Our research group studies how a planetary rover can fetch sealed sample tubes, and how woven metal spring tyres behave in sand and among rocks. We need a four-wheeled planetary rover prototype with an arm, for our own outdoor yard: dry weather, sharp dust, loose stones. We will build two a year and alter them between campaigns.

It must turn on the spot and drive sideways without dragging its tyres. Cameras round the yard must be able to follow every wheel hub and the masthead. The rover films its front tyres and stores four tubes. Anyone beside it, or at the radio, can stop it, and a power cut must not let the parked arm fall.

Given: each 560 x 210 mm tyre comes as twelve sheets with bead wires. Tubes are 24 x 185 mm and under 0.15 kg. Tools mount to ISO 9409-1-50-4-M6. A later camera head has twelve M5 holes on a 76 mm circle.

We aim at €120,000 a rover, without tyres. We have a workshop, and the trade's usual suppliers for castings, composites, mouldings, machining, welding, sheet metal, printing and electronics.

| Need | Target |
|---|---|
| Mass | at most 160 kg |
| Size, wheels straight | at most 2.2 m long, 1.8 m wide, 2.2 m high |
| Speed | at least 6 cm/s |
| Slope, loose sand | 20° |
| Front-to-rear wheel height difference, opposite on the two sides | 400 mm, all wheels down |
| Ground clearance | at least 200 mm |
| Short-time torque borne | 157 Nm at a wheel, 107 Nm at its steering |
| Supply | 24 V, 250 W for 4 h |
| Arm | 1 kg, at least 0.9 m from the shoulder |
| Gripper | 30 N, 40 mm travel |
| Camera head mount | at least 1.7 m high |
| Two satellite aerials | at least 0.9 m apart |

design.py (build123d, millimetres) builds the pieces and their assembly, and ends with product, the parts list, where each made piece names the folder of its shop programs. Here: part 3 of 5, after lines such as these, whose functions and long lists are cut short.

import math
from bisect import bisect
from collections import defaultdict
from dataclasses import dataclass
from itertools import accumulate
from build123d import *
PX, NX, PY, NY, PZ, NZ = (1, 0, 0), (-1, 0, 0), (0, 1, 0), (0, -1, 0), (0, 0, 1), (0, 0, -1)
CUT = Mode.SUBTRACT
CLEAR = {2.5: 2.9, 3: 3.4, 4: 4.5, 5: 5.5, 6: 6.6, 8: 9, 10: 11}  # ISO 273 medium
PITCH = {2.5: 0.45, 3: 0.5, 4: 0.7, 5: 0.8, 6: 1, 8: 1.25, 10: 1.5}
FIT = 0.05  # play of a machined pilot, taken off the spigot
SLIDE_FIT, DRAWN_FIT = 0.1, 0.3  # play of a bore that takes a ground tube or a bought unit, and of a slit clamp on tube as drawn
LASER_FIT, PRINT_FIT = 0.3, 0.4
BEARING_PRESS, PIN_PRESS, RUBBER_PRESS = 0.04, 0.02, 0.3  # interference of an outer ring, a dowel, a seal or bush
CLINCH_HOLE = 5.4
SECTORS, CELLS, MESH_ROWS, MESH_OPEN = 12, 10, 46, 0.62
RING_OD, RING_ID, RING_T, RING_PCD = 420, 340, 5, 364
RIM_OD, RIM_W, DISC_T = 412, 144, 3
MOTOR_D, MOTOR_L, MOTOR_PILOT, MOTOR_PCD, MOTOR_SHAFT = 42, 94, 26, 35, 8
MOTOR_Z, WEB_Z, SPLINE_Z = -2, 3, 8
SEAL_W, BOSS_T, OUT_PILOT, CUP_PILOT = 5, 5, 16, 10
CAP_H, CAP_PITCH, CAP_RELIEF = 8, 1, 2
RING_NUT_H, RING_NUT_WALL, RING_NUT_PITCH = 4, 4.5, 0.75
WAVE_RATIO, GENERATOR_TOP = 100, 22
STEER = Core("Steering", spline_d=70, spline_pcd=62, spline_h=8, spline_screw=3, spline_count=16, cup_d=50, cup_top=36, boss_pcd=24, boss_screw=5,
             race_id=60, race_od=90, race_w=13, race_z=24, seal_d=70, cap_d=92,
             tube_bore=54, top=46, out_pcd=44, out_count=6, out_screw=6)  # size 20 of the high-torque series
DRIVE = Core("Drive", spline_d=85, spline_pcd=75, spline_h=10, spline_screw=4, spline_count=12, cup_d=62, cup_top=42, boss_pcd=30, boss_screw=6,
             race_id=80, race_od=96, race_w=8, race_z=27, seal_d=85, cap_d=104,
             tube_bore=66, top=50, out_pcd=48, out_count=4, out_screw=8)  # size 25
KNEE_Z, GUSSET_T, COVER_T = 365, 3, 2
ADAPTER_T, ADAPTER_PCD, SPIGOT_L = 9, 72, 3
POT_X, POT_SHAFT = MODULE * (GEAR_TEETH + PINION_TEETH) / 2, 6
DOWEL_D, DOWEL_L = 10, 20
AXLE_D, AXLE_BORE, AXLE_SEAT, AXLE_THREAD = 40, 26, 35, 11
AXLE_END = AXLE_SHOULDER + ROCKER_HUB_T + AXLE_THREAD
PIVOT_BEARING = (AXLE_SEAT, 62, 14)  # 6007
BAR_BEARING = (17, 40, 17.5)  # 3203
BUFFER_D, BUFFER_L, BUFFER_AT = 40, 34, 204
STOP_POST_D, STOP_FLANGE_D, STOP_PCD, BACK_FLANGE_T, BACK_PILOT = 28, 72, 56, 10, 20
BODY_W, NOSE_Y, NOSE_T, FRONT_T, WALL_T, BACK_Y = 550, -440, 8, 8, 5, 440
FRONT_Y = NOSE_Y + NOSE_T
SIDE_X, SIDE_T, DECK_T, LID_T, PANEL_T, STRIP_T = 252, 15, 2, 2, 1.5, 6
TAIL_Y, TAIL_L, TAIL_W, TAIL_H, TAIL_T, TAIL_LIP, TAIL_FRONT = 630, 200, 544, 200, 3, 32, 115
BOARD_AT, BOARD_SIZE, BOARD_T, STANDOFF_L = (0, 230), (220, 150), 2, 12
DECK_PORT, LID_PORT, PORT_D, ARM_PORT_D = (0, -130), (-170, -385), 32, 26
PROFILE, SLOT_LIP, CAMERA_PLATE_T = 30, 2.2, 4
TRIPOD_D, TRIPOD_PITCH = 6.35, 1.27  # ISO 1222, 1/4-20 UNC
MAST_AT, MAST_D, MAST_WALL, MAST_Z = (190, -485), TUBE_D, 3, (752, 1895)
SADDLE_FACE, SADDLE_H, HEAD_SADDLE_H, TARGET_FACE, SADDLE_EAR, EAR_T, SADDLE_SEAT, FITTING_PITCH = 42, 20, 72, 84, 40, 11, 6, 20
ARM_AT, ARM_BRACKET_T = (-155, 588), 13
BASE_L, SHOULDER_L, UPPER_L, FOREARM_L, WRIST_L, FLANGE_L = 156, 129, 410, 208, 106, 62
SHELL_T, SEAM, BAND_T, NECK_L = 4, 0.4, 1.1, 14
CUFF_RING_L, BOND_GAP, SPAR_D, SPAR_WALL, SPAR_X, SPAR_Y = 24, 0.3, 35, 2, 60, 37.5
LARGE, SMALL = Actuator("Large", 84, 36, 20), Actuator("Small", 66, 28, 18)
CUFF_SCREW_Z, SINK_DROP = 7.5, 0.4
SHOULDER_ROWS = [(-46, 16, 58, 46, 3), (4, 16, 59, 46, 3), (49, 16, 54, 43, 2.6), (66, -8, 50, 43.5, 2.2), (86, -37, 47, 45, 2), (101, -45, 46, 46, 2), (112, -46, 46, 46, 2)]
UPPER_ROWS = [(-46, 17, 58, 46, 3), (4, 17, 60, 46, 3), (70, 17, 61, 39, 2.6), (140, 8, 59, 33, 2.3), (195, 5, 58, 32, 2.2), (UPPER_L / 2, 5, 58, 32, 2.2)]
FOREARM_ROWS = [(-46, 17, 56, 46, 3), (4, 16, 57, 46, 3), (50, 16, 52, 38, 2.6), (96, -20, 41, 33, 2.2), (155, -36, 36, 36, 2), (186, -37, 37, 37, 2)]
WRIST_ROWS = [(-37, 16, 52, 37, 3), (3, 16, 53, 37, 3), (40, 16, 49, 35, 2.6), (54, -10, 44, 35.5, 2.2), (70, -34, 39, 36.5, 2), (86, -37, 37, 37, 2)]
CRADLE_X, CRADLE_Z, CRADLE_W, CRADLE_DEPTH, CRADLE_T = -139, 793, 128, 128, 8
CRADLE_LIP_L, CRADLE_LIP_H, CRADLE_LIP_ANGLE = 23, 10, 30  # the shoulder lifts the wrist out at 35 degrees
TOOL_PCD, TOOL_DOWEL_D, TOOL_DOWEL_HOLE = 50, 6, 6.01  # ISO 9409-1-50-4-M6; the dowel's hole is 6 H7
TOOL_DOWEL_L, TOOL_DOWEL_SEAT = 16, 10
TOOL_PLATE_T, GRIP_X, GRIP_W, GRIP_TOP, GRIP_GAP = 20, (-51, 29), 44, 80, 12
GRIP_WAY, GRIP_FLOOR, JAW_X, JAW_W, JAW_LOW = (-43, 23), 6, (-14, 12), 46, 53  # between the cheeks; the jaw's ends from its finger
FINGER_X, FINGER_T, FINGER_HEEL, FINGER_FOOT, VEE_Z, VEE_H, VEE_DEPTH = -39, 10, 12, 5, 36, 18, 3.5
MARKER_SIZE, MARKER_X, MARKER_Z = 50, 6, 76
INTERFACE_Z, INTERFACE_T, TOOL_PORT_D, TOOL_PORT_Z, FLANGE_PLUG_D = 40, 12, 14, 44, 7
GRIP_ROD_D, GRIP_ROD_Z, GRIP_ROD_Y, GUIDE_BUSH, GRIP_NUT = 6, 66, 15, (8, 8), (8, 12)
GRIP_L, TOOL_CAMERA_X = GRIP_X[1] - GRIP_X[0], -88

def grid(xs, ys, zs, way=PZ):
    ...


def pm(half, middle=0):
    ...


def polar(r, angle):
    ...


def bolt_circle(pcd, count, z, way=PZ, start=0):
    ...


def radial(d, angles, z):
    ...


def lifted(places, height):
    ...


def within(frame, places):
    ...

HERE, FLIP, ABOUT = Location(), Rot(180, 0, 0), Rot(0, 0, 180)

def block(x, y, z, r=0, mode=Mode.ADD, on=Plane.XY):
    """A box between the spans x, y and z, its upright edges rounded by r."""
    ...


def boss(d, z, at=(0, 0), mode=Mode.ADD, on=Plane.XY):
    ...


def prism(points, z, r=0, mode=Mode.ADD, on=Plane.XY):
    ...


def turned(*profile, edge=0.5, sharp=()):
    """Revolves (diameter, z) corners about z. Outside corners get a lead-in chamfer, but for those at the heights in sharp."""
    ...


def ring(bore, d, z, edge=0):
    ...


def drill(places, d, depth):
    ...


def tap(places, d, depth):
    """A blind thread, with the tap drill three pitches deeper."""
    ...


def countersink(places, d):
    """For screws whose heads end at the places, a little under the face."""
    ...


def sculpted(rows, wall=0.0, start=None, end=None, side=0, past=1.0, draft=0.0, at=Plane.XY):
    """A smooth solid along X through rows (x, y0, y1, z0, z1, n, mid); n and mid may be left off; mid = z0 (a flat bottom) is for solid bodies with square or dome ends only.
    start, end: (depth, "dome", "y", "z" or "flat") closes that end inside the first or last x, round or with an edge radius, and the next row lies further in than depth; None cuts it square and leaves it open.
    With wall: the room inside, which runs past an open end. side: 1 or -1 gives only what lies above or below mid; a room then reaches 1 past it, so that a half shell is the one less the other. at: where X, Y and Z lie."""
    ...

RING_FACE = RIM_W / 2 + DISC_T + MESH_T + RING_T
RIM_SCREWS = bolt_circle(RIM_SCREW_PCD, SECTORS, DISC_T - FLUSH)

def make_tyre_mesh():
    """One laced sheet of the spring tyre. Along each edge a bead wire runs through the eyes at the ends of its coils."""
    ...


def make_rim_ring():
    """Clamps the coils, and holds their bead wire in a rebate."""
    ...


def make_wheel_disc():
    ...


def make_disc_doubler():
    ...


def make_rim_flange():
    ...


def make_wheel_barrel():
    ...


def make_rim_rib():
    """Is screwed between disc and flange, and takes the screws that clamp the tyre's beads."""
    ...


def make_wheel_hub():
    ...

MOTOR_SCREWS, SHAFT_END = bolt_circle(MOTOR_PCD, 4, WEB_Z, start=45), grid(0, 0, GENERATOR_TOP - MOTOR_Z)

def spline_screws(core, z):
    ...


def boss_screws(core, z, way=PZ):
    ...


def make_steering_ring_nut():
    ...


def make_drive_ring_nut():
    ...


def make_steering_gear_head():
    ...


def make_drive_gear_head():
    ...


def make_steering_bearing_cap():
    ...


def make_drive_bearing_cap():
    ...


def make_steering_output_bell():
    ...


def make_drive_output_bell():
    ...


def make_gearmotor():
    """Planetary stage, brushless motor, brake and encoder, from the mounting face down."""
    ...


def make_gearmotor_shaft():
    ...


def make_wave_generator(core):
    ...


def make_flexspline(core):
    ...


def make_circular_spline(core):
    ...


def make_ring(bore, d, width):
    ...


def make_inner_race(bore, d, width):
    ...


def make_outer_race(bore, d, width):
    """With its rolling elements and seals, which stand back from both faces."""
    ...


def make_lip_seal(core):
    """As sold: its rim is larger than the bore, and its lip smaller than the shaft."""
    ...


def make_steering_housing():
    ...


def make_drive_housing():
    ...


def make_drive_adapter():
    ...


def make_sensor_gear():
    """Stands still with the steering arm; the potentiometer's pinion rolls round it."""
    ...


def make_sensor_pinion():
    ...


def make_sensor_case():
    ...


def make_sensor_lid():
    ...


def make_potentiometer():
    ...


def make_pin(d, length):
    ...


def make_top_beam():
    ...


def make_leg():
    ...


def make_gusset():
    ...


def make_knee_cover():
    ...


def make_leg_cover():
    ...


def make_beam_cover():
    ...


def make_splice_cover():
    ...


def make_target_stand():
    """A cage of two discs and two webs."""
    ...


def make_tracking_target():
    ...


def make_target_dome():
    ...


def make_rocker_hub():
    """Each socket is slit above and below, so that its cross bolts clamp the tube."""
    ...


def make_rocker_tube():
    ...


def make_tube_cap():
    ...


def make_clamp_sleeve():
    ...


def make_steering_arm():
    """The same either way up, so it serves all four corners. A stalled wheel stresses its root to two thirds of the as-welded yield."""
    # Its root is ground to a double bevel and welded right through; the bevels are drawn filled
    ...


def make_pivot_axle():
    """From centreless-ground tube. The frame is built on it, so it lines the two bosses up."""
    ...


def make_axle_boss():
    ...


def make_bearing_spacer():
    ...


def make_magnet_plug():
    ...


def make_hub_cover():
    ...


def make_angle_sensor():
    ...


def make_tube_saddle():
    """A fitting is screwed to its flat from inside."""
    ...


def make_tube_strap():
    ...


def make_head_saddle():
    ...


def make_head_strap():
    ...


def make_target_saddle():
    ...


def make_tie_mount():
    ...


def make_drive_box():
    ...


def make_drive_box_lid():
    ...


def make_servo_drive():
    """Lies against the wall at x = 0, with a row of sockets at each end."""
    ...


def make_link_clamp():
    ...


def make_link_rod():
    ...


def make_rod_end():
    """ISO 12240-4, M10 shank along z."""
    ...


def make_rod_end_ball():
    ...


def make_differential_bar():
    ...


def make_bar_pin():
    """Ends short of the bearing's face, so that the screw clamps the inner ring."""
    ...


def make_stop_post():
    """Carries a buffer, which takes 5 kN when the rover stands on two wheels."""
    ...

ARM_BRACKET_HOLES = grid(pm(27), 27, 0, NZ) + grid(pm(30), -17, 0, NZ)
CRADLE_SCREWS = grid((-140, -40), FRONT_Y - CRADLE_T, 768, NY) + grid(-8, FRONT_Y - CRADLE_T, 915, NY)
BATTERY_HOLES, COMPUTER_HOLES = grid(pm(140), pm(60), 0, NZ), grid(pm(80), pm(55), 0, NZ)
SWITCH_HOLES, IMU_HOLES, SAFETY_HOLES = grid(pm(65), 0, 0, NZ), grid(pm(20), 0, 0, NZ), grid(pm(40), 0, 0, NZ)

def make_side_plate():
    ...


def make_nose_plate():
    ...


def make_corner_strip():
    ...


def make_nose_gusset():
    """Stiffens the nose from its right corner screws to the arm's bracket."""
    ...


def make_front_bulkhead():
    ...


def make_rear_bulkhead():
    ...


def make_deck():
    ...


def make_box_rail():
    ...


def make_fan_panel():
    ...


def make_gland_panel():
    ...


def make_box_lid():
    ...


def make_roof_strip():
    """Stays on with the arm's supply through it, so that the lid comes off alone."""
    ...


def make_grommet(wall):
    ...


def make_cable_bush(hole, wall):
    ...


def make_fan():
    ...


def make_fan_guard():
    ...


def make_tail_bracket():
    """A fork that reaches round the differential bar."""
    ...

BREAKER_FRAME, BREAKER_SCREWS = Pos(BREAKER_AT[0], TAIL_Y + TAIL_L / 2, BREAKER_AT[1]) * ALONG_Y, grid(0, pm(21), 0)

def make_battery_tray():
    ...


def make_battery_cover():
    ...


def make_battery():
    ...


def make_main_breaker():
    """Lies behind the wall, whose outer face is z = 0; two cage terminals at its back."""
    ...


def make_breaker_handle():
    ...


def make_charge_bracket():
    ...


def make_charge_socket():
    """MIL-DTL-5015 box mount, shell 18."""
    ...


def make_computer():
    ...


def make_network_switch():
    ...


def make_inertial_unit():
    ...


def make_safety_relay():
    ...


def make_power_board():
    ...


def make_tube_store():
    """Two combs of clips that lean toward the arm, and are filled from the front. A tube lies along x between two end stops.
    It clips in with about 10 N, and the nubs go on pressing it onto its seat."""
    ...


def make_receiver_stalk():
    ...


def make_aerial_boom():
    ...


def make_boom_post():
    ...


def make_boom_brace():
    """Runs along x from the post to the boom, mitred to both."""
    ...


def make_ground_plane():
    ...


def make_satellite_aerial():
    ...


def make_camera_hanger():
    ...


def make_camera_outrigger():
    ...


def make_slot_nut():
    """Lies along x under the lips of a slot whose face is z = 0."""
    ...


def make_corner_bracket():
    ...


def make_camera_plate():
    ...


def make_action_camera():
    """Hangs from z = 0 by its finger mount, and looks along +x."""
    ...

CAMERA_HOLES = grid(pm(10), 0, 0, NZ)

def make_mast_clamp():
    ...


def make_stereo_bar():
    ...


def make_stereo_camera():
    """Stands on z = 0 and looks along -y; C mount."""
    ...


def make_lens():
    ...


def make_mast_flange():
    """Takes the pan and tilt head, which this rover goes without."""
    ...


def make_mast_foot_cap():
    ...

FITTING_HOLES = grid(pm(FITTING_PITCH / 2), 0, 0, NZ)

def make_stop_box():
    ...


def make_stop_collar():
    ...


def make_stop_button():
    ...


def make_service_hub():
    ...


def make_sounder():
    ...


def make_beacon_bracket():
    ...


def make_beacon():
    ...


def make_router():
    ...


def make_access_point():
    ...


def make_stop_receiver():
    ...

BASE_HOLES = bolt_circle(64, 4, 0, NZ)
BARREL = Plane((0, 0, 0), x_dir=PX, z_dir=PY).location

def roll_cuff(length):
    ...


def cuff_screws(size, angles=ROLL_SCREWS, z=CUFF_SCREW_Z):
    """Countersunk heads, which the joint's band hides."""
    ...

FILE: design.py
# Each shell's cuffs: actuator, frame, outside length, bored length
CUFFS = {"Shoulder shell": [(LARGE, BARREL, 46, 38), (LARGE, roll_cuff(SHOULDER_L), 26, 21)],
         "Upper arm shell": [(LARGE, BARREL, 45, 37)],
         "Forearm shell": [(LARGE, BARREL, 47, 38), (SMALL, roll_cuff(FOREARM_L), 35, 30)],
         "Wrist shell": [(SMALL, BARREL, 38, 30), (SMALL, roll_cuff(WRIST_L), 33, 29)]}


def cuff_ring(size):
    """Bonded into a shell: the actuator is located and screwed in metal."""
    bore = size.d + FIT
    with BuildPart() as part:
        turned((bore, SEAM), (size.neck_d, SEAM), (size.neck_d, NECK_L), (size.bond_d, NECK_L), (size.bond_d, CUFF_RING_L), (bore, CUFF_RING_L), edge=0.4)
        countersink(cuff_screws(size), 4)
    return part.part


def make_large_cuff_ring():
    return cuff_ring(LARGE)


def make_small_cuff_ring():
    return cuff_ring(SMALL)


def arm_shell(rows, cuffs, ribs=()):
    """A lofted limb, its cuffs bored for ring and actuator. ribs: spans of x at which it closes round the spar."""
    rows = [(x, y0, y1, -half, half, fullness, 0) for x, y0, y1, half, fullness in rows]
    start = (-rows[0][0], "y")
    with BuildPart() as room:
        add(sculpted(rows, SHELL_T + 0.5, start))
        for span in ribs:
            block(span, pm(100), pm(100), mode=CUT)
    with BuildPart() as part:
        add(sculpted(rows, start=start))
        for size, frame, length, _ in cuffs:
            with BuildPart(frame, mode=Mode.PRIVATE) as cuff:
                with Locations((0, 0, NECK_L)):
                    Cylinder(size.cuff_d / 2, length - NECK_L, rotation=(0, 0, 20), align=(Align.CENTER, Align.CENTER, Align.MIN))
                fillet(cuff.edges().filter_by(GeomType.CIRCLE).sort_by_distance(frame.position)[-1], 2)
            add(cuff.part)
        add(room.part, mode=CUT)
        for size, frame, _, depth in cuffs:
            drill([frame * FLIP], size.d + PRINT_FIT, depth + SEAM)
            drill([frame * FLIP], size.bond_d + BOND_GAP, CUFF_RING_L + BOND_GAP)
        if ribs:
            boss(SPAR_D + BOND_GAP, (SPAR_X - BOND_GAP, UPPER_L), (SPAR_Y, 0), CUT, Plane.YZ)
            boss(SPAR_D - 2 * SPAR_WALL, (ribs[0][0] - 1, UPPER_L), (SPAR_Y, 0), CUT, Plane.YZ)
    return part.part


def make_shoulder_shell():
    return arm_shell(SHOULDER_ROWS, CUFFS["Shoulder shell"])


def make_upper_arm_shell():
    # Two of these are bonded onto a carbon spar, which takes the bending, and meet in the middle of the link
    return arm_shell(UPPER_ROWS, CUFFS["Upper arm shell"], [(SPAR_X - 3, SPAR_X + 22), (UPPER_L / 2 - 10, UPPER_L)])


def make_forearm_shell():
    return arm_shell(FOREARM_ROWS, CUFFS["Forearm shell"])


def make_wrist_shell():
    return arm_shell(WRIST_ROWS, CUFFS["Wrist shell"])

def joint_band(size):
    """Slit, and sprung over the necks of two shells."""
    with BuildPart() as part:
        ring(size.cuff_d - 2 * BAND_T, size.cuff_d, pm(NECK_L - SEAM))
        block((0, size.cuff_d), pm(0.4), pm(NECK_L), mode=CUT)
    return part.part


def make_large_joint_band():
    return joint_band(LARGE)


def make_small_joint_band():
    return joint_band(SMALL)


def make_arm_base():
    with BuildPart() as part:
        turned((44, 0), (LARGE.cuff_d, 0), (LARGE.cuff_d, BASE_L - NECK_L), (LARGE.neck_d, BASE_L - NECK_L), (LARGE.neck_d, BASE_L - SEAM),
               (LARGE.d + SLIDE_FIT, BASE_L - SEAM), (LARGE.d + SLIDE_FIT, 8), (44, 8))
        drill(BASE_HOLES, CLEAR[6], 8)
        countersink(cuff_screws(LARGE, z=BASE_L - CUFF_SCREW_Z), 4)
    return part.part


CONTROLLER_L = 70


def make_arm_controller():
    with BuildPart() as part:
        turned((50, 0), (80, 0), (80, CONTROLLER_L), (0, CONTROLLER_L), (0, 40), (50, 40), edge=0)
        drill(BASE_HOLES, 6, 14)
    return part.part


def make_arm_bracket():
    with BuildPart() as part:
        with BuildSketch() as outline:
            Circle(54)
            Rectangle(108, 54, align=(Align.CENTER, Align.MAX))
            fillet(outline.vertices().group_by(Axis.Y)[0], 14)
        extrude(outline.sketch, 78)
        block(pm(60), (-30, 60), (38, 78), mode=CUT)
        boss(LARGE.cuff_d + 0.4, (ARM_BRACKET_T, 78), mode=CUT)
        boss(ARM_PORT_D, (0, ARM_BRACKET_T), mode=CUT)
        drill(ARM_BRACKET_HOLES, 8, ARM_BRACKET_T)
        drill(BASE_HOLES, CLEAR[6], ARM_BRACKET_T)
        drill(BASE_HOLES, 11, 7)
    return part.part


def actuator_holes(size, z):
    return lifted(cuff_screws(size, z=z), (size.d - size.neck_d) / 2 + SINK_DROP)


def make_actuator_case(size):
    with BuildPart() as part:
        turned((0, -size.case_l), (size.d, -size.case_l), (size.d, -0.2), (40.06, -0.2), (40.06, -12), (0, -12), edge=0)
        drill(actuator_holes(size, -CUFF_SCREW_Z), 4, 8)
    return part.part


def make_actuator_output(size):
    with BuildPart() as part:
        turned((0, -12), (40, -12), (40, 0.2), (size.d, 0.2), (size.d, size.out_l), (0, size.out_l), edge=0)
        drill(actuator_holes(size, CUFF_SCREW_Z), 4, 8)
    return part.part


def cradle_section(y, x, low, r):
    with BuildSketch(Plane.XZ.offset(-y)) as sketch:
        Polygon((x[0], low), (x[1], low), (x[1], 1000), (x[0], 1000), align=None)
        fillet(sketch.vertices().group_by(Axis.Y)[0], r)
    return sketch.sketch


STOW_SENSOR_PLACE = Pos(CRADLE_X - CRADLE_W / 2 - 5, FRONT_Y - 100, 915) * Plane((0, 0, 0), x_dir=PZ, z_dir=NX).location
CRADLE_SIDE_SCREW = grid(CRADLE_X - CRADLE_W / 2 - 5, FRONT_Y - 55, 930, NX)


def make_wrist_cradle():
    """The wrist's barrel lies behind a lip, which keeps the unpowered arm in."""
    back, front, inside = FRONT_Y - CRADLE_T, FRONT_Y - CRADLE_DEPTH, pm(CRADLE_W / 2, CRADLE_X)
    tip, crest = front - CRADLE_LIP_L, CRADLE_Z + CRADLE_LIP_H
    foot = tip + 2 + CRADLE_LIP_H / math.tan(math.radians(CRADLE_LIP_ANGLE))
    with BuildPart() as room:
        extrude(cradle_section(back, inside, CRADLE_Z, 29), back - tip, dir=NY)
        prism([(foot, CRADLE_Z), (tip + 2, crest), (tip, crest), (tip, CRADLE_Z)], pm(300), mode=CUT, on=Plane.YZ)
    with BuildPart() as part:
        loft([cradle_section(back, (inside[0] - 5, inside[1] + 22), CRADLE_Z - 18, 24), cradle_section(front, (inside[0] - 5, inside[1] + 5), CRADLE_Z - 5, 36)])
        extrude(part.faces().sort_by(Axis.Y)[0], CRADLE_LIP_L, dir=NY)
        prism([(FRONT_Y, 952), (front, 932), (front, crest + 30), (tip, crest + 2), (tip, 1001), (FRONT_Y, 1001)], pm(300), mode=CUT, on=Plane.YZ)
        add(room.part, mode=CUT)
        block((-218, 10), (758, 945), (-FRONT_Y, -back), 6, on=Plane.XZ)
        drill(CRADLE_SCREWS[2:], CLEAR[5], CRADLE_T)
        with BuildSketch(Plane.XZ.offset(-FRONT_Y)) as slots:
            with Locations(*[(p.position.X - 20, p.position.Z) for p in CRADLE_SCREWS[:2]]):
                SlotOverall(66, CLEAR[5])
        extrude(slots.sketch, CRADLE_T, mode=CUT)
        block(pm(13), pm(9), (-9, 0), 2, on=Plane(STOW_SENSOR_PLACE))
        drill(within(STOW_SENSOR_PLACE, grid(pm(8), 0, 0)), 2.3, 9)
        drill([STOW_SENSOR_PLACE], 9, 9)  # window: the sensor sees the wrist 45 away, and not the far wall at 133
        boss(12, (-14, 0), on=Plane(CRADLE_SIDE_SCREW[0]))
        drill(CRADLE_SIDE_SCREW, 3.3, 14)
    return part.part


def make_stow_sensor():
    with BuildPart() as part:
        block(pm(13), pm(9), (0, 5), 2)
        drill(grid(pm(8), 0, 5), CLEAR[3], 5)
        boss(7, (0, 0.5), mode=CUT)  # lens
    return part.part


# ---------------------------------------------------------------- Gripper: z = 0 is the tool flange

TOOL_SCREWS, TOOL_DOWEL = bolt_circle(TOOL_PCD, 4, TOOL_PLATE_T - 8, start=45), grid(0, TOOL_PCD / 2, 0, NZ)
GRIP_FRAME_SCREWS = grid(pm(12, sum(GRIP_X) / 2), 0, TOOL_PLATE_T + GRIP_FLOOR)
GRIP_MOTOR_SCREWS = grid(GRIP_X[1] - 3, 0, pm(7.5, GRIP_ROD_Z), NX)
GRIP_RODS = grid(GRIP_X[0], pm(GRIP_ROD_Y), GRIP_ROD_Z, PX)
JAW_BUSHES = grid(JAW_X[0], pm(GRIP_ROD_Y), GRIP_ROD_Z, NX) + grid(JAW_X[1], pm(GRIP_ROD_Y), GRIP_ROD_Z, PX)
JAW_NUT = grid(JAW_X[1], 0, GRIP_ROD_Z, PX)
FINGER_SCREWS = grid(4 - FINGER_HEEL, pm(13), FINGER_FOOT)
TOOL_PLATE_SIDE_SCREWS, FLANGE_PLUGS = grid((-6, 12), -33, TOOL_PLATE_T / 2, NY), radial(SMALL.cuff_d, (175, 285), TOOL_PORT_Z)
INTERFACE_SCREWS, TOOL_PORT = grid(pm(22), 0, INTERFACE_Z, NZ), radial(SMALL.cuff_d, [90], TOOL_PORT_Z)
MARKER_SCREWS = grid(pm(7), -JAW_W / 2 - COVER_T, JAW_LOW + 4, NY)
CAMERA_ARM_SCREWS = grid(-54, pm(27), TOOL_PLATE_T / 2, NX)
TOOL_CAMERA_SCREWS = grid(TOOL_CAMERA_X + 28, pm(FITTING_PITCH / 2), -10, PX)


def make_tool_flange():
    """Its z = 0 is the last joint's seam."""
    with BuildPart() as part:
        turned((SMALL.d + SLIDE_FIT, SEAM), (SMALL.neck_d, SEAM), (SMALL.neck_d, NECK_L), (SMALL.cuff_d, NECK_L), (SMALL.cuff_d, FLANGE_L), (31.5, FLANGE_L),
               (31.5, FLANGE_L - 10), (SMALL.d + SLIDE_FIT, FLANGE_L - 10))
        drill(bolt_circle(TOOL_PCD, 4, FLANGE_L, start=45), 6, 10)
        drill(grid(0, TOOL_PCD / 2, FLANGE_L), TOOL_DOWEL_HOLE, 10)
        countersink(cuff_screws(SMALL), 4)
        drill(lifted(TOOL_PORT, 1), TOOL_PORT_D, 8)
        drill(lifted(FLANGE_PLUGS, 1), FLANGE_PLUG_D, 8)
        drill(lifted(INTERFACE_SCREWS, -INTERFACE_T), 3, 10)
    return part.part


def make_tool_interface():
    with BuildPart() as part:
        block(pm(27), pm(14), (INTERFACE_Z, INTERFACE_Z + INTERFACE_T), 6)
        drill(INTERFACE_SCREWS, CLEAR[3], INTERFACE_T)
    return part.part


def make_wrist_ring():
    """A ribbed grip for guiding the arm by hand."""
    with BuildPart() as part:
        ring(SMALL.cuff_d + 0.3, SMALL.cuff_d + 5, (NECK_L, NECK_L + 12))  # stands beyond the band, which must come off for the screws
        with PolarLocations(SMALL.cuff_d / 2 + 2.5, 18):
            Box(1.6, 3, FLANGE_L, mode=CUT)
    return part.part


def make_tool_plate():
    with BuildPart() as part:
        prism([(-48, -33), (30, -33), (50, -16), (50, 16), (30, 33), (-48, 33)], (0, TOOL_PLATE_T), 2)
        boss(31.5 - FIT, (-SPIGOT_L, 0))
        for x, half in (((-44, -29), 21), ((-17, -5), 10), ((7, 46), 10)):
            block(x, pm(half), (3, TOOL_PLATE_T), 5.5, CUT)
        drill(TOOL_SCREWS, CLEAR[6], TOOL_PLATE_T - 8)
        drill(lifted(TOOL_SCREWS, 8), 11, 8)
        drill(TOOL_DOWEL, TOOL_DOWEL_D - PIN_PRESS, TOOL_PLATE_T)
        tap(lifted(GRIP_FRAME_SCREWS, -GRIP_FLOOR), 5, 12)
        tap(TOOL_PLATE_SIDE_SCREWS, 3, 7)
        tap(lifted(CAMERA_ARM_SCREWS, -6), 4, 8)
    return part.part


def make_gripper_frame():
    with BuildPart() as part:
        block(GRIP_X, pm(GRIP_W / 2), (TOOL_PLATE_T, GRIP_TOP))
        block(GRIP_WAY, pm(GRIP_W), (TOOL_PLATE_T + GRIP_FLOOR, GRIP_TOP), mode=CUT)
        block((0, GRIP_X[1] - 3), pm(9), (GRIP_ROD_Z - 12, GRIP_TOP), 5.5, CUT)  # for the heads of the motor screws
        drill(GRIP_FRAME_SCREWS, CLEAR[5], GRIP_FLOOR)
        drill(lifted(GRIP_RODS, GRIP_L), GRIP_ROD_D - PIN_PRESS, GRIP_L)
        drill(grid(GRIP_X[1], 0, GRIP_ROD_Z, PX), 7, GRIP_X[1] - GRIP_WAY[1])
        drill(grid(GRIP_X[1], pm(10), 44, PX), 14, GRIP_L)
        drill(GRIP_MOTOR_SCREWS, CLEAR[2.5], 3)
        drill(lifted(GRIP_MOTOR_SCREWS, GRIP_L), CLEAR[3], GRIP_L)  # the key's way through the far cheek
        tap(within(Pos(FINGER_X, 0, GRIP_TOP - FINGER_FOOT), FINGER_SCREWS), 3, 6.5)
    return part.part


def make_gripper_jaw():
    """Runs on four bushes, and its nut lies between the rods, so the thrust can't cock it: 88 N on the screw grips with about 50."""
    with BuildPart() as part:
        block(pm(JAW_W / 2), (JAW_LOW, GRIP_TOP - 3), JAW_X, on=Plane.YZ)
        block(pm(JAW_W / 2), (JAW_LOW, GRIP_TOP), (0.5 - FINGER_T / 2, JAW_X[1]), on=Plane.YZ)
        drill(JAW_BUSHES[2:], GUIDE_BUSH[0], GRIP_L)
        drill(JAW_NUT, GRIP_NUT[0] + SLIDE_FIT, GRIP_NUT[1])
        drill(JAW_NUT, CLEAR[5], GRIP_L)
        drill(lifted(GRIP_MOTOR_SCREWS, GRIP_L), CLEAR[3], GRIP_L)  # the key's way to the motor screws
        tap(within(Pos(0, 0, GRIP_TOP - FINGER_FOOT) * ABOUT, FINGER_SCREWS), 3, 6.5)
        tap(lifted(MARKER_SCREWS, -COVER_T), 3, 7)
    return part.part


def make_gripper_nut():
    """Thrusts on the floor of its seat in the jaw."""
    with BuildPart() as part:
        turned((0, -GRIP_NUT[1]), (GRIP_NUT[0], -GRIP_NUT[1]), (GRIP_NUT[0], 0), (0, 0), edge=0.3, sharp=[0])
        drill([HERE], 5, GRIP_NUT[1])
    return part.part


def make_gripper_finger():
    """Its vee takes a sample tube lying along y."""
    back, face, vee = -FINGER_T / 2, FINGER_T / 2 - 0.5, pm(VEE_H / 2, VEE_Z)
    with BuildPart() as part:
        block((-FINGER_HEEL, face), pm(18), (0, FINGER_FOOT))
        with BuildSketch(Plane.XZ) as blade:
            Polygon((-FINGER_HEEL, 0), (face, 0), (face, vee[0]), (face - VEE_DEPTH, VEE_Z), (face, vee[1]), (face, vee[1] + 2), (-2, vee[1] + 2), (back, VEE_Z),
                    (back, FINGER_FOOT), (-FINGER_HEEL, FINGER_FOOT), align=None)
            fillet(blade.vertices().sort_by_distance((face - VEE_DEPTH, VEE_Z))[0], 10.5)
            fillet(blade.vertices().sort_by_distance((back, FINGER_FOOT))[0], 5.5)
        extrude(blade.sketch, 8, both=True)
        drill(FINGER_SCREWS, CLEAR[3], FINGER_FOOT)
    return part.part


def make_gripper_motor():
    with BuildPart() as part:
        turned((0, -34), (20, -34), (20, 0), (7 - FIT, 0), (7 - FIT, 2), (4.06, 2), (4.06, -8), (0, -8), edge=0)
        drill(grid(pm(7.5), 0, 0), 2.5, 5)
    return part.part


def make_gripper_screw():
    with BuildPart() as part:
        turned((0, -8), (4, -8), (4, 4), (5, 4), (5, 59), (0, 59), edge=0)
    return part.part


def make_marker_plate():
    """Rides on the jaw, 10 behind the face of its finger, and so leaves the whole mouth free."""
    (x0, x1), (z0, z1) = (MARKER_X, MARKER_X + MARKER_SIZE), (MARKER_Z, MARKER_Z + MARKER_SIZE)
    with BuildPart() as part:
        prism([(-12, JAW_LOW - 1), (x0 + 16, JAW_LOW - 1), (x0 + 16, z0), (x1, z0), (x1, z1), (x0, z1), (x0, JAW_LOW + 9), (-12, JAW_LOW + 9)],
              (JAW_W / 2, JAW_W / 2 + COVER_T), 2, on=Plane.XZ)
        drill(MARKER_SCREWS, CLEAR[3], COVER_T)
    return part.part


def make_camera_arm():
    face = TOOL_CAMERA_X + 22
    with BuildPart() as part:
        prism([(face, -18), (face + 6, -18), (face + 6, -2), (-48, 0), (-48, TOOL_PLATE_T - 1), (face, TOOL_PLATE_T - 1)], pm(20), on=Plane.XZ)
        block((-54, -48), pm(33), (0, TOOL_PLATE_T - 1))
        drill(CAMERA_ARM_SCREWS + TOOL_CAMERA_SCREWS, CLEAR[4], 6)
    return part.part


TOOL_CAMERA_HOLES = grid(22, pm(FITTING_PITCH / 2), -10, PX)


def make_tool_camera():
    with BuildPart() as part:
        block(pm(22), pm(22), pm(28), 3)
        drill(grid(0, 0, 28), 25.4, 5)  # C mount
        drill(TOOL_CAMERA_HOLES, 4, 8)
    return part.part


def make_tool_lens():
    with BuildPart() as part:
        turned((0, -4), (25.4, -4), (25.4, 0), (42, 0), (42, 10), (48, 12), (48, 26), (46, 26), (46, 32), (50, 32), (50, 50), (60, 54), (60, 66), (55, 66), (52, 61), (0, 64), edge=0)
        with Locations((0, 0, 60)), PolarLocations(30, 20):
            Box(2, 4, 14, mode=CUT)  # flutes of the hood
    return part.part


# ---------------------------------------------------------------- Standard parts

CAP_HEAD = {2.5: (4.5, 2), 3: (5.5, 2.5), 4: (7, 3), 5: (8.5, 4), 6: (10, 5), 8: (13, 6), 10: (16, 8)}  # head, key


def hexagon(flats, z, mode=Mode.ADD):
    prism([polar(flats / math.sqrt(3), 60 * k) for k in range(6)], z, mode=mode)


def make_cap_screw(d, length):
    head, key = CAP_HEAD[d]
    with BuildPart() as part:
        turned((0, -length), (d, -length), (d, 0), (head, 0), (head, d), (0, d), edge=0)
        hexagon(key, (0.45 * d, d), CUT)
    return part.part


def make_button_screw(d, length):
    with BuildPart() as part:
        turned((0, -length), (d, -length), (d, 0), (1.9 * d, 0), (1.7 * d, 0.25 * d), (0.9 * d, 0.55 * d), (0, 0.55 * d), edge=0)
        hexagon(0.6 * d, (0.15 * d, d), CUT)
    return part.part


def make_countersunk_screw(d, length):
    with BuildPart() as part:
        turned((0, -length), (d, -length), (d, -0.62 * d), (2.24 * d, 0), (0, 0), edge=0)
        hexagon(0.6 * d, (-0.45 * d, 0), CUT)
    return part.part


def make_tapping_screw(d, length):
    with BuildPart() as part:
        turned((0, -length), (0.2 * d, -length), (d, 0.8 * d - length), (d, 0), (1.9 * d, 0), (1.9 * d, 0.5 * d), (1.25 * d, 0.8 * d), (0, 0.8 * d), edge=0)
        hexagon(0.7 * d, (0.4 * d, d), CUT)
    return part.part


def make_nut(d, flats, height):
    with BuildPart() as part:
        hexagon(flats, (0, height))
        boss(d, (0, height), mode=CUT)
    return part.part


def make_clinch_nut():
    with BuildPart() as part:
        turned((4, -0.9), (CLINCH_HOLE, -0.9), (CLINCH_HOLE, 0), (7.9, 0), (7.9, 2), (4, 2), edge=0)
    return part.part


def make_lock_nut():
    """KM7."""
    with BuildPart() as part:
        turned((AXLE_SEAT, 0), (44, 0), (52, 2.5), (52, 8), (AXLE_SEAT, 8), edge=0)
        with PolarLocations(26, 4):
            Box(4, 5, 20, mode=CUT)
    return part.part


def make_sunk(bore, d, length):
    """An insert or set screw, from its top face down."""
    with BuildPart() as part:
        ring(bore, d, (-length, 0))
    return part.part


# ---------------------------------------------------------------- Parts list

AL, STRONG_AL, SHEET, STAINLESS = "aluminium 6061-T6", "aluminium 7075-T6", "aluminium 5052-H32", "stainless steel 303"
BRIGHT, STEEL, BLACK, WHITE, GREEN = "aluminium", "stainless steel", "black plastic", "#eef0f2 plastic", "#2fdc6e plastic"
BLUE, LEG_BLUE, RIM_BLUE, DARK = "#0a2cb4 paint", "#0a2cb4 anodised aluminium", "#0c3a72 anodised aluminium", "#15161a anodised aluminium"
PIECES, MAKERS = {}, {}


def made(name, make, material=AL, finish=BRIGHT, **words):
    PIECES[name] = {"folder": make.__name__.removeprefix("make_"), "material": material, "finish": finish, **words}
    MAKERS[name] = (make,)


def bought(name, what, make, finish=None, material=None, grams=None, **words):
    PIECES[name] = {"bought": what, **{k: v for k, v in dict(finish=finish, material=material, grams=grams).items() if v}, **words}
    MAKERS[name] = make if isinstance(make, tuple) else (make,)


def threads(places, d, depth, male=False, pitch=None):
    return [{"male": male, "d": d, "pitch": pitch or PITCH[d], "from": list(p.position), "to": list((p * Pos(0, 0, -depth)).position)} for p in places]


bought("Tyre mesh", "sheet of laced superelastic NiTi coils with two bead wires and a closing coil, twelve to a 560 x 210 spring tyre", make_tyre_mesh, "#48453a paint",
       "titanium", 185)
made("Rim ring", make_rim_ring, finish=RIM_BLUE)
made("Wheel disc", make_wheel_disc)
made("Disc doubler", make_disc_doubler)
made("Rim flange", make_rim_flange, finish=RIM_BLUE)
made("Wheel barrel", make_wheel_barrel, SHEET)
made("Rim rib", make_rim_rib)
made("Wheel hub", make_wheel_hub)

GEARMOTOR = "brushless motor 24 V 70 W on a 42 planetary gearhead 15:1, 1.5 Nm at 280 rpm, with Hall sensors, line-driver encoder, thermistor and power-off brake"
bought("Gearmotor", GEARMOTOR, make_gearmotor, "blackened steel", "steel", 585, threads=threads(bolt_circle(MOTOR_PCD, 4, 0, start=45), 4, 8))
bought("Gearmotor shaft", GEARMOTOR, make_gearmotor_shaft, STEEL, "steel", 15, threads=threads(SHAFT_END, 4, 10))
for core, size, grams in ((STEER, 20, (110, 55, 115, 110, 190)), (DRIVE, 25, (185, 85, 190, 45, 85))):
    reducer, bearing = f"strain wave reducer, component set size {size}, 100:1", f"crossed roller bearing {core.race_id} x {core.race_od} x {core.race_w}, full complement"
    bought(f"{core.name} circular spline", reducer, (make_circular_spline, core), STEEL, "steel", grams[0])
    bought(f"{core.name} flexspline", reducer, (make_flexspline, core), STEEL, "steel", grams[1])
    bought(f"{core.name} wave generator", reducer, (make_wave_generator, core), STEEL, "steel", grams[2])
    bought(f"{core.name} inner race", bearing, (make_inner_race, *core.race), STEEL, "steel", grams[3])
    bought(f"{core.name} outer race", bearing, (make_outer_race, *core.race), STEEL, "steel", grams[4])
    bought(f"{core.name} lip seal", f"shaft seal {core.seal_d} x {core.seal_d + 10} x {SEAL_W} NBR", (make_lip_seal, core), "black rubber", "rubber NBR", 8)
for core, make_head, finish, make_cap in ((STEER, make_steering_gear_head, DARK, make_steering_bearing_cap), (DRIVE, make_drive_gear_head, BRIGHT, make_drive_bearing_cap)):
    made(f"{core.name} gear head", make_head, finish=finish, threads=threads(grid(0, 0, core.head_top), core.cap_d, CAP_H - CAP_RELIEF / 2, pitch=CAP_PITCH))
    made(f"{core.name} bearing cap", make_cap, threads=threads(grid(0, 0, CAP_H), core.cap_d, CAP_H, True, CAP_PITCH))
for core, make_bell, make_ring_nut, stuff in ((STEER, make_steering_output_bell, make_steering_ring_nut, ("alloy steel 42CrMo4", "blackened steel")),
                                              (DRIVE, make_drive_output_bell, make_drive_ring_nut, (STRONG_AL, BRIGHT))):
    made(f"{core.name} output bell", make_bell, STAINLESS, STEEL, threads=threads(grid(0, 0, core.race_z), core.race_id, RING_NUT_H, True, RING_NUT_PITCH))
    made(f"{core.name} ring nut", make_ring_nut, *stuff, threads=threads(grid(0, 0, RING_NUT_H), core.race_id, RING_NUT_H, pitch=RING_NUT_PITCH))
made("Steering housing", make_steering_housing)
made("Drive housing", make_drive_housing)
made("Drive adapter", make_drive_adapter)
made("Sensor gear", make_sensor_gear)
made("Sensor pinion", make_sensor_pinion, "acetal (POM)", WHITE)
made("Sensor case", make_sensor_case, "PA12", BLACK)
made("Sensor lid", make_sensor_lid, finish=DARK)
POT = "conductive plastic potentiometer 5k, 340 degrees, 22 body, 6 shaft"
bought("Potentiometer", POT, make_potentiometer, BRIGHT, "aluminium", 20, threads=threads(grid(0, 0, 10), 10, 10, True, 0.75))
bought("Potentiometer shaft", POT, (make_pin, POT_SHAFT, 37), STEEL, "steel", 8)
made("Top beam", make_top_beam)
made("Leg", make_leg)
made("Gusset", make_gusset)
made("Knee cover", make_knee_cover, "PA12", BLUE)
made("Leg cover", make_leg_cover, finish=LEG_BLUE)
made("Beam cover", make_beam_cover, finish=LEG_BLUE)
made("Splice cover", make_splice_cover, "PA12", "#8d918f plastic")
made("Target stand", make_target_stand, "PA12", GREEN)
bought("Tracking target", "motion capture cluster with four markers", make_tracking_target, "#12283e plastic", "ABS", 75)
bought("Target dome", "reflective marker ball 12", make_target_dome, WHITE, "ABS", 1)

made("Rocker hub", make_rocker_hub)
made("Rocker tube", make_rocker_tube)
made("Tube cap", make_tube_cap)
made("Clamp sleeve", make_clamp_sleeve)
made("Steering arm", make_steering_arm)
made("Pivot axle", make_pivot_axle, STRONG_AL, threads=threads(grid(0, 0, AXLE_END) + grid(0, 0, -AXLE_END, NZ), AXLE_SEAT, AXLE_THREAD - 1, True, 1.5))
made("Axle boss", make_axle_boss)
made("Bearing spacer", make_bearing_spacer)
made("Magnet plug", make_magnet_plug)
made("Hub cover", make_hub_cover, "PA12", "#b9bcbf plastic")
for name, what, size, grams in (("Pivot", "sealed ball bearing 6007-2RS C3 35 x 62 x 14", PIVOT_BEARING, (55, 100)),
                                ("Bar", "sealed double-row ball bearing 3203-2RS C3 17 x 40 x 17.5", BAR_BEARING, (32, 64))):
    bought(f"{name} inner race", what, (make_inner_race, *size), STEEL, "steel", grams[0])
    bought(f"{name} outer race", what, (make_outer_race, *size), STEEL, "steel", grams[1])
bought("Axle lock nut", "self-locking shaft nut KM7 M35 x 1.5", make_lock_nut, STEEL, "steel", 55, threads=threads(grid(0, 0, 8), AXLE_SEAT, 8, pitch=1.5))
bought("Magnet", "MAGNET 6x3", (make_pin, 6, 3))  # magnetised across its diameter
bought("Rocker angle sensor", "contactless magnetic angle sensor 5 V", make_angle_sensor, BLACK, "PBT-GF30", 15)
made("Tube saddle", make_tube_saddle, "PA12", BLACK)
made("Tube strap", make_tube_strap, "PA12", BLACK)
bought("Tie mount", "adhesive cable tie mount 19 x 19", make_tie_mount, BLACK, "PA6", 1)
bought("White tie mount", "adhesive cable tie mount 19 x 19, natural", make_tie_mount, WHITE, "PA6", 1)
made("Drive box", make_drive_box, SHEET)
made("Drive box lid", make_drive_box_lid, SHEET)
bought("Servo drive", "two-axis brushless servo drive 24 V 2 x 8 A, CANopen, with brake outputs, current sensing, differential encoder and analogue inputs", make_servo_drive,
       "#1d6b45 plastic", "aluminium", 420, threads=threads(grid(0, pm(45), 0, PX), 4, 8))
made("Link clamp", make_link_clamp)
made("Link rod", make_link_rod)
ROD_END = "high-misalignment rod end M10, 8 bore"
bought("Rod end", ROD_END, make_rod_end, STEEL, "steel", 45, threads=threads(grid(0, 0, 48), 10, 28, True))
bought("Rod end ball", ROD_END, make_rod_end_ball, "chrome", "steel", 30)
made("Differential bar", make_differential_bar)
made("Bar pin", make_bar_pin, STAINLESS, STEEL)
made("Stop post", make_stop_post)
bought("Stop buffer", f"hard rubber sleeve {BUFFER_D} x {STOP_POST_D} x {BUFFER_L}, 90 Shore A", (make_ring, STOP_POST_D - 2 * RUBBER_PRESS, BUFFER_D, BUFFER_L),
       "black rubber", "rubber NBR", 28)

made("Side plate", make_side_plate)
made("Nose plate", make_nose_plate)
made("Corner strip", make_corner_strip)
made("Nose gusset", make_nose_gusset)
made("Front bulkhead", make_front_bulkhead)
made("Rear bulkhead", make_rear_bulkhead)
made("Deck", make_deck)
made("Box rail", make_box_rail, finish=DARK)
made("Fan panel", make_fan_panel, SHEET)
made("Gland panel", make_gland_panel, SHEET, "#3a3c40 paint")
made("Box lid", make_box_lid, SHEET)
made("Roof strip", make_roof_strip, SHEET)
GROMMETS = {PANEL_T: "Panel grommet", LID_T: "Lid grommet", TAIL_T: "Tray grommet", WALL_T: "Bulkhead grommet", FRONT_T: "Front grommet"}
for wall, name in GROMMETS.items():
    bought(name, f"rubber grommet for a {PORT_D} hole in a {wall} wall", (make_grommet, wall), "black rubber", "rubber EPDM", 4)
for name, hole, wall in (("Nose bush", ARM_PORT_D, NOSE_T + FRONT_T), ("Tool bush", TOOL_PORT_D, 6)):
    bought(name, f"rubber cable bush for a {hole} hole, {wall} long", (make_cable_bush, hole, wall), "black rubber", "rubber EPDM", 2)
bought("Fan", "axial fan 120 x 25, 24 V 3 W", make_fan, BLACK, "PBT-GF30", 160)
bought("Fan guard", "wire finger guard 120", make_fan_guard, "blackened steel", "steel", 35)
made("Tail bracket", make_tail_bracket)
made("Battery tray", make_battery_tray, SHEET)
made("Battery cover", make_battery_cover, SHEET)
bought("Battery", "LiFePO4 battery 25.6 V 40 Ah, 60 A, with cell management, protection, thermistor and a fused charge port that blocks back feed", make_battery,
       BLACK, "ABS", 9800, threads=threads(BATTERY_HOLES, 6, 12))
BREAKER = "main switch and magnetic circuit breaker 45 A 80 V DC"
bought("Main breaker", BREAKER, make_main_breaker, BLACK, "PBT-GF30", 62, threads=threads(lifted(BREAKER_SCREWS, -TAIL_T), 3, 6))
bought("Breaker handle", BREAKER, make_breaker_handle, WHITE, "PBT-GF30", 3)
made("Charge bracket", make_charge_bracket, SHEET)
bought("Charge socket", "four-pole box mount socket MS3102 18-10S, 23 A", make_charge_socket, BRIGHT, "aluminium", 35)
bought("Computer", "fanless computer 24 V 35 W with CAN, USB, Ethernet and satellite receiver", make_computer, DARK, "aluminium", 1900, threads=threads(COMPUTER_HOLES, 4, 8))
bought("Network switch", "8-port PoE Ethernet switch 24 V 20 W", make_network_switch, "black paint", "steel", 520, threads=threads(SWITCH_HOLES, 4, 8))
bought("Inertial unit", "inertial measurement unit, USB 5 V 0.5 W", make_inertial_unit, "#e86a10 paint", "aluminium", 58, threads=threads(IMU_HOLES, 4, 8))
made("Power board", make_power_board, "FR4", "#1d6b45 plastic")
bought("Safety relay", "two-channel safety relay 24 V 2 W with monitored reset and feedback loop, on a screw-on foot", make_safety_relay, "#e8b818 plastic", "PA6", 180,
       threads=threads(SAFETY_HOLES, 4, 8))
made("Tube store", make_tube_store, "PA12", WHITE)
made("Receiver stalk", make_receiver_stalk, SHEET)
bought("Stop receiver", "radio emergency stop receiver 24 V 1 W with two safety contacts and a start contact", make_stop_receiver, WHITE, "ABS", 110,
       threads=threads(FITTING_HOLES, 4, 8))
made("Aerial boom", make_aerial_boom)
made("Boom post", make_boom_post)
made("Boom brace", make_boom_brace)
made("Ground plane", make_ground_plane)
bought("Satellite aerial", "helical GNSS aerial", make_satellite_aerial, "#12384a plastic", "ASA", 42, threads=threads(FITTING_HOLES, 4, 10))

made("Camera hanger", make_camera_hanger, "aluminium 6063-T6")
made("Camera outrigger", make_camera_outrigger, "aluminium 6063-T6")
bought("Slot nut", "T-slot nut M6 for 8 slots", make_slot_nut, "zinc steel", "steel", 8, threads=threads(grid(0, 0, -SLOT_LIP), 6, 8 - SLOT_LIP))
bought("Corner bracket", "die-cast corner bracket 30 x 30 for slotted profile", make_corner_bracket, BRIGHT, "aluminium", 22)
made("Camera plate", make_camera_plate)
bought("Action camera", "self-contained action camera on its finger mount", make_action_camera, BLACK, "PC", 185, threads=threads([HERE], TRIPOD_D, 10, pitch=TRIPOD_PITCH))
bought("Tripod screw", "button head screw 1/4-20 UNC x 1/2", (make_button_screw, TRIPOD_D, 12.7), "zinc steel", "steel", 4, threads=threads([HERE], TRIPOD_D, 12.7, True, TRIPOD_PITCH))

bought("Mast", "carbon fibre tube 60 x 3, 1143 long", (make_ring, MAST_D - 2 * MAST_WALL, MAST_D, MAST_Z[1] - MAST_Z[0]), "#1a2530 plastic", "carbon fibre", 950)
bought("Mast foot cap", "push-on rubber end cap for 60 tube", make_mast_foot_cap, "black rubber", "rubber EPDM", 16)
made("Mast clamp", make_mast_clamp)
made("Mast flange", make_mast_flange)
made("Head saddle", make_head_saddle, "PA12", "#10202f plastic")
made("Head strap", make_head_strap, "PA12", "#10202f plastic")
made("Target strap", make_head_strap, "PA12", GREEN)
made("Target saddle", make_target_saddle, "PA12", GREEN)
made("Stereo bar", make_stereo_bar, SHEET)
bought("Stereo camera", "machine vision camera, USB 5 V 3 W, C mount", make_stereo_camera, "#5c1230 paint", "aluminium", 90,
       threads=threads(CAMERA_HOLES, 3, 6) + threads(grid(0, -8, 21, NY), 25.4, 5, pitch=0.794))

bought("Lens", "wide-angle C mount lens", make_lens, BLACK, "aluminium", 130, threads=threads([HERE], 25.4, 4, True, 0.794))
STOP = "emergency stop station, 40 mushroom, twist release, two break contacts 24 V 3 A"
bought("Stop box", STOP, make_stop_box, WHITE, "PC", 130, threads=threads(FITTING_HOLES, 4, 8))
bought("Stop collar", STOP, make_stop_collar, "#e8b818 plastic", "PC", 15)
bought("Stop button", STOP, make_stop_button, "#d8163a plastic", "PC", 15)
bought("Service hub", "USB service port 5 V", make_service_hub, BLACK, "ABS", 50, threads=threads(FITTING_HOLES, 4, 8))
bought("Sounder", "warning sounder 24 V 0.5 W", make_sounder, WHITE, "ABS", 35, threads=threads(FITTING_HOLES, 4, 8))
made("Beacon bracket", make_beacon_bracket, "PA12", BLACK)
bought("Beacon", "LED beacon 24 V 2 W", make_beacon, "#1560e0 plastic", "PC", 60, threads=threads(FITTING_HOLES, 4, 8))
bought("Router", "PoE radio modem 5 W with rod aerial", make_router, WHITE, "ASA", 330, threads=threads(FITTING_HOLES, 4, 8))
bought("Access point", "PoE wireless access point 6 W", make_access_point, WHITE, "ASA", 300, threads=threads(FITTING_HOLES, 4, 8))

made("Arm bracket", make_arm_bracket, finish="#0a2a86 anodised aluminium")
made("Arm base", make_arm_base, finish="#eef0f2 paint")
bought("Arm controller", "arm controller 24 V with Ethernet", make_arm_controller, DARK, "aluminium", 380, threads=threads(BASE_HOLES, 6, 14))
# Stretched out level, base and shoulder carry their rated 32 Nm with a sample tube, and 40 Nm with the full 1 kg: a short-time load, under the 74 peak.
for size, torque, grams in ((LARGE, "32 Nm, 74 peak", (640, 250)), (SMALL, "13 Nm, 34 peak", (330, 140))):
    what = f"robot joint actuator 24 V, {torque}: brushless motor, 100:1 gear, crossed roller bearing, encoders, torque sensor, slip ring, and driver that shorts the windings when unpowered"
    bought(f"{size.name} actuator case", what, (make_actuator_case, size), BRIGHT, "aluminium", grams[0], threads=threads(actuator_holes(size, -CUFF_SCREW_Z), 4, 8))
    bought(f"{size.name} actuator output", what, (make_actuator_output, size), BRIGHT, "aluminium", grams[1], threads=threads(actuator_holes(size, CUFF_SCREW_Z), 4, 8))
made("Shoulder shell", make_shoulder_shell, "PA12", WHITE)
made("Upper arm shell", make_upper_arm_shell, "PA12", WHITE)
made("Forearm shell", make_forearm_shell, "PA12", WHITE)
made("Wrist shell", make_wrist_shell, "PA12", WHITE)
made("Large cuff ring", make_large_cuff_ring)
made("Small cuff ring", make_small_cuff_ring)
bought("Upper arm spar", f"carbon fibre tube {SPAR_D} x {SPAR_WALL}, {UPPER_L - 2 * SPAR_X} long", (make_ring, SPAR_D - 2 * SPAR_WALL, SPAR_D, UPPER_L - 2 * SPAR_X),
       "#1a2530 plastic", "carbon fibre", 95)
made("Large joint band", make_large_joint_band, "PA12", WHITE, flexible=True)
made("Small joint band", make_small_joint_band, "PA12", WHITE, flexible=True)
made("Wrist cradle", make_wrist_cradle, "PA12", BLUE)
bought("Stow sensor", "flat photoelectric sensor 24 V with background suppression, range 5 to 80 mm", make_stow_sensor, WHITE, "PBT-GF30", 8)
made("Tool flange", make_tool_flange, finish="#eef0f2 paint")
bought("Tool interface", "wrist interface module 24 V: Ethernet, 1 A fused outlet, H-bridge with current limit and encoder input", make_tool_interface, BLACK, "ABS", 22)
bought("Flange plug", f"rubber blanking plug for a {FLANGE_PLUG_D} hole", (make_sunk, 0, FLANGE_PLUG_D + RUBBER_PRESS, 4), "black rubber", "rubber EPDM", 0.2)
made("Wrist ring", make_wrist_ring, "PA12", BLACK)
made("Tool plate", make_tool_plate, finish=DARK)
made("Gripper frame", make_gripper_frame)
made("Gripper jaw", make_gripper_jaw)
made("Gripper nut", make_gripper_nut, "brass C360", "brass")
bought("Guide bush", "PTFE-lined plain bush 6 x 8 x 8", (make_sunk, GRIP_ROD_D + FIT, GUIDE_BUSH[0] + BEARING_PRESS, GUIDE_BUSH[1]), "bronze", "phosphor bronze", 1.3)
made("Gripper finger", make_gripper_finger, finish=LEG_BLUE)
GRIP_MOTOR = "20 mm geared DC motor 24 V 3 W, 600 rpm, 0.05 Nm, with encoder, 300 N thrust bearing and M5 lead screw"
bought("Gripper motor", GRIP_MOTOR, make_gripper_motor, STEEL, "steel", 48, threads=threads(grid(pm(7.5), 0, 0), 2.5, 5))
bought("Gripper screw", GRIP_MOTOR, make_gripper_screw, STEEL, "steel", 10, threads=threads(grid(0, 0, 59), 5, 55, True))
made("Marker plate", make_marker_plate, finish="#eef0f2 paint")
made("Camera arm", make_camera_arm, "PA12", BLACK)
bought("Tool camera", "machine vision camera, Ethernet 24 V 3 W, C mount", make_tool_camera, BLACK, "aluminium", 130,
       threads=threads(TOOL_CAMERA_HOLES, 4, 8) + threads(grid(0, 0, 28), 25.4, 5, pitch=0.794))
bought("Tool lens", "C mount lens", make_tool_lens, BLACK, "aluminium", 150, threads=threads([HERE], 25.4, 4, True, 0.794))

for d, flats, height in ((4, 7, 5), (6, 10, 7), (8, 13, 9)):
    bought(f"Lock nut M{d}", f"ISO10511 M{d}", (make_nut, d, flats, height), STEEL)
bought("Thin nut M10", "ISO4035 M10", (make_nut, 10, 16, 5), "blackened steel")
bought("Bush nut", "ISO4035 M10x0.75", (make_nut, 10, 16, 5))
bought("Thick washer M10", "thick washer 10.5 x 25 x 4, DIN 7349", (make_ring, 10.5, 25, 4), STEEL, "steel", 13)
bought("Washer M6", "ISO7089 M6", (make_ring, 6.4, 12, 1.6), STEEL)
bought("Retaining washer", "large washer 4.3 x 12 x 1, ISO 7093", (make_ring, 4.3, 12, 1), STEEL, "steel", 1)
bought("Washer M5", "ISO7089 M5", (make_ring, 5.3, 10, 1), STEEL)
bought("Clinch nut", "CLINCH M4", make_clinch_nut)
bought("Standoff", f"STANDOFF M3x{STANDOFF_L}", (make_ring, 3, 4.2, STANDOFF_L))
bought("Insert", "INSERT M4x6", (make_sunk, 4, 5, 6))
bought("Set screw", "ISO4026 M3x6", (make_sunk, 0, 3, 6))
bought("Sleeve dowel", f"ISO2338 {DOWEL_D}x{DOWEL_L}", (make_pin, DOWEL_D, DOWEL_L))
bought("Tool dowel", f"ISO2338 {TOOL_DOWEL_D}x{TOOL_DOWEL_L}", (make_pin, TOOL_DOWEL_D, TOOL_DOWEL_L))
bought("Guide rod", f"ISO2338 {GRIP_ROD_D}x{GRIP_L}", (make_pin, GRIP_ROD_D, GRIP_L))

# Cap screws are class 12.9 and the other machine screws 10.9, zinc flake coated. Threads in metal without a lock nut, the ring nuts' too, are set with threadlocker.
SCREW_KINDS = {"Screw": ("ISO4762 M", make_cap_screw), "Button screw": ("ISO7380 M", make_button_screw),
               "Shell screw": ("ISO10642 M", make_countersunk_screw), "Rim screw": ("ISO10642 M", make_countersunk_screw),
               "Tapping screw": ("TAPPING ", make_tapping_screw)}


# ---------------------------------------------------------------- Assembly, in the order in which it is done

PLACES, BODIES = defaultdict(list), defaultdict(list, chassis=[])
JOINS, JOINTS, COUPLES, LOOPS, STOPS, DRIVES, WHEELS = [], [], [], [], [], [], []
FITTED = {}  # the copies that cables go to, by their job


def point(frame, at=(0, 0, 0)):
    return [round(v, 4) for v in (frame * Pos(*at)).position]


def heading(frame, way=PZ):
    return [round(v, 6) for v in (frame * Pos(*way)).position - frame.position]


def place_of(copy):
    piece, _, number = copy.rpartition("-")
    return PLACES[piece][int(number) - 1]


class Bench:
    """A sub-assembly: places and ways are given in its frame, and each call is a step of the order."""

    def __init__(self, name, frame=HERE, body="chassis", steps=None):
        self.name, self.frame, self.body, self.steps = name, frame, body, [] if steps is None else steps

    def at(self, frame=HERE, body=None):
        """The same bench, seen from another frame or body."""
        return Bench(self.name, self.frame * frame, body or self.body, self.steps)

    def aside(self, name, frame=HERE, body=None):
        return Bench(f"{self.name} {name}".strip(), self.frame * frame, body or self.body)

    def copy(self, piece, place=HERE, body=None):
        PLACES[piece].append(self.frame * place)
        BODIES[body or self.body].append(f"{piece}-{len(PLACES[piece])}")
        return BODIES[body or self.body][-1]

    def step(self, copies, way=PZ, travel=80):
        self.steps.append({"put": copies, "from": heading(self.frame, way), "travel": travel} if self.steps else {"put": copies})
        return copies

    def approach(self, *moves):
        """The last step's copies come by these further moves."""
        last = self.steps[-1]
        way, travel = last.pop("from"), last.pop("travel")
        last["path"] = [[travel * v for v in way], *(heading(self.frame, move) for move in moves)]

    def put(self, piece, place=HERE, way=PZ, travel=80, body=None):
        return self.step([self.copy(piece, place, body)], way, travel)[0]

    def each(self, piece, places, travel=20, way=PZ):
        """Copies that each come along their own axis."""
        copies, batches = [self.copy(piece, p) for p in places], defaultdict(list)
        for copy, place in zip(copies, places):
            batches[tuple(heading(place, way))].append(copy)
        for direction, batch in batches.items():
            self.step(batch, direction, travel)
        return copies

    def screws(self, d, length, places, kind="Screw"):
        standard, make = SCREW_KINDS[kind]
        name = f"{kind} {standard.split(' ')[1]}{d}x{length}"
        bought(name, f"{standard}{d}x{length}", (make, d, length), "zinc steel")
        return self.each(name, places, length + 4)

    def bearing(self, kind, place, inner_body, outer_body, way=PZ, travel=40):
        return self.step([self.copy(f"{kind} inner race", place, inner_body), self.copy(f"{kind} outer race", place, outer_body)], way, travel)

    def mount(self, group, way=PZ, travel=150):
        first = not self.steps
        self.steps.append({"group": group.name, "steps": group.steps})
        self.steps.append({"put": ["@" + group.name], **({} if first else {"from": heading(self.frame, way), "travel": travel})})


def join(how, base, *copies):
    JOINS.extend([copy, base, how] for copy in copies)


def joint(name, on, frame, limits=None, kind="hinge", **words):
    JOINTS.append({"name": name, "type": kind, "on": on, "moves": name, "at": point(frame), "axis": heading(frame), **({"range": limits} if limits else {}), **words})


def build_core(bench, core, axis, output_body, ratio, output_turn=HERE):
    """Motor, strain wave gear, bearing and seal on the end of a housing."""
    rotor, n = f"{axis} rotor", core.name
    head = bench.aside(f"{n.lower()} head")
    head.put(f"{n} gear head")
    motor, shaft = head.step([head.copy("Gearmotor", Pos(0, 0, MOTOR_Z)), head.copy("Gearmotor shaft", Pos(0, 0, MOTOR_Z), rotor)], NZ, 40)
    head.screws(4, 12, MOTOR_SCREWS)
    bench.mount(head, PZ, 110)
    bench.put(f"{n} circular spline")
    bench.screws(core.spline_screw, 25, spline_screws(core, SPLINE_Z + core.spline_h))
    generator = bench.put(f"{n} wave generator", body=rotor)  # driven by the shaft's flat
    bench.put("Retaining washer", Pos(0, 0, GENERATOR_TOP), body=rotor)
    bench.at(body=rotor).screws(4, 8, grid(0, 0, GENERATOR_TOP + 1), "Button screw")

    output = bench.aside(f"{n.lower()} output", output_turn, output_body)
    output.put(f"{n} output bell")
    output.bearing(n, Pos(0, 0, core.race_z), output_body, bench.body, NZ)
    output.put(f"{n} ring nut", Pos(0, 0, core.race_z - RING_NUT_H), NZ, 20)
    flexspline = output.put(f"{n} flexspline", way=NZ)
    output.screws(core.boss_screw, 2 * core.boss_screw, boss_screws(core, core.cup_top - BOSS_T, NZ))
    bench.mount(output, PZ, 50)
    cap = bench.put(f"{n} bearing cap", Pos(0, 0, core.race_top))
    join("press", cap, bench.put(f"{n} lip seal", Pos(0, 0, core.head_top - SEAL_W)))

    joint(rotor, bench.body, bench.frame)
    COUPLES.append({"follows": rotor, "drive": axis, "ratio": ratio, "between": [generator, flexspline], "unit": True})
    FITTED[f"{axis} motor"] = motor
    return [motor, shaft]


def build_wheel(bench):
    """The rim is screwed together first. The tyre's sheets are arched over it one by one, and each is laced to the last with its closing coil."""
    turns, (disc, flange) = [Rot(0, 0, 360 * k / SECTORS) for k in range(SECTORS)], (bench.at(face * Pos(0, 0, RIM_W / 2)) for face in (HERE, FLIP))
    disc.put("Wheel disc")
    bench.each("Rim rib", [turn * Pos(RING_PCD / 2, 0, 0) for turn in turns], way=NZ)
    disc.screws(3, 8, RIM_SCREWS, "Rim screw")
    bench.put("Wheel barrel", way=NZ, travel=RIM_W + 10)
    flange.put("Rim flange")
    flange.screws(3, 8, RIM_SCREWS, "Rim screw")
    tyre = bench.each("Tyre mesh", turns, 60, PX)
    for face in (HERE, FLIP):
        bench.at(face).put("Rim ring", Pos(0, 0, RING_FACE - RING_T))
        bench.at(face).screws(5, 20, bolt_circle(RING_PCD, SECTORS, RING_FACE))
    return tyre
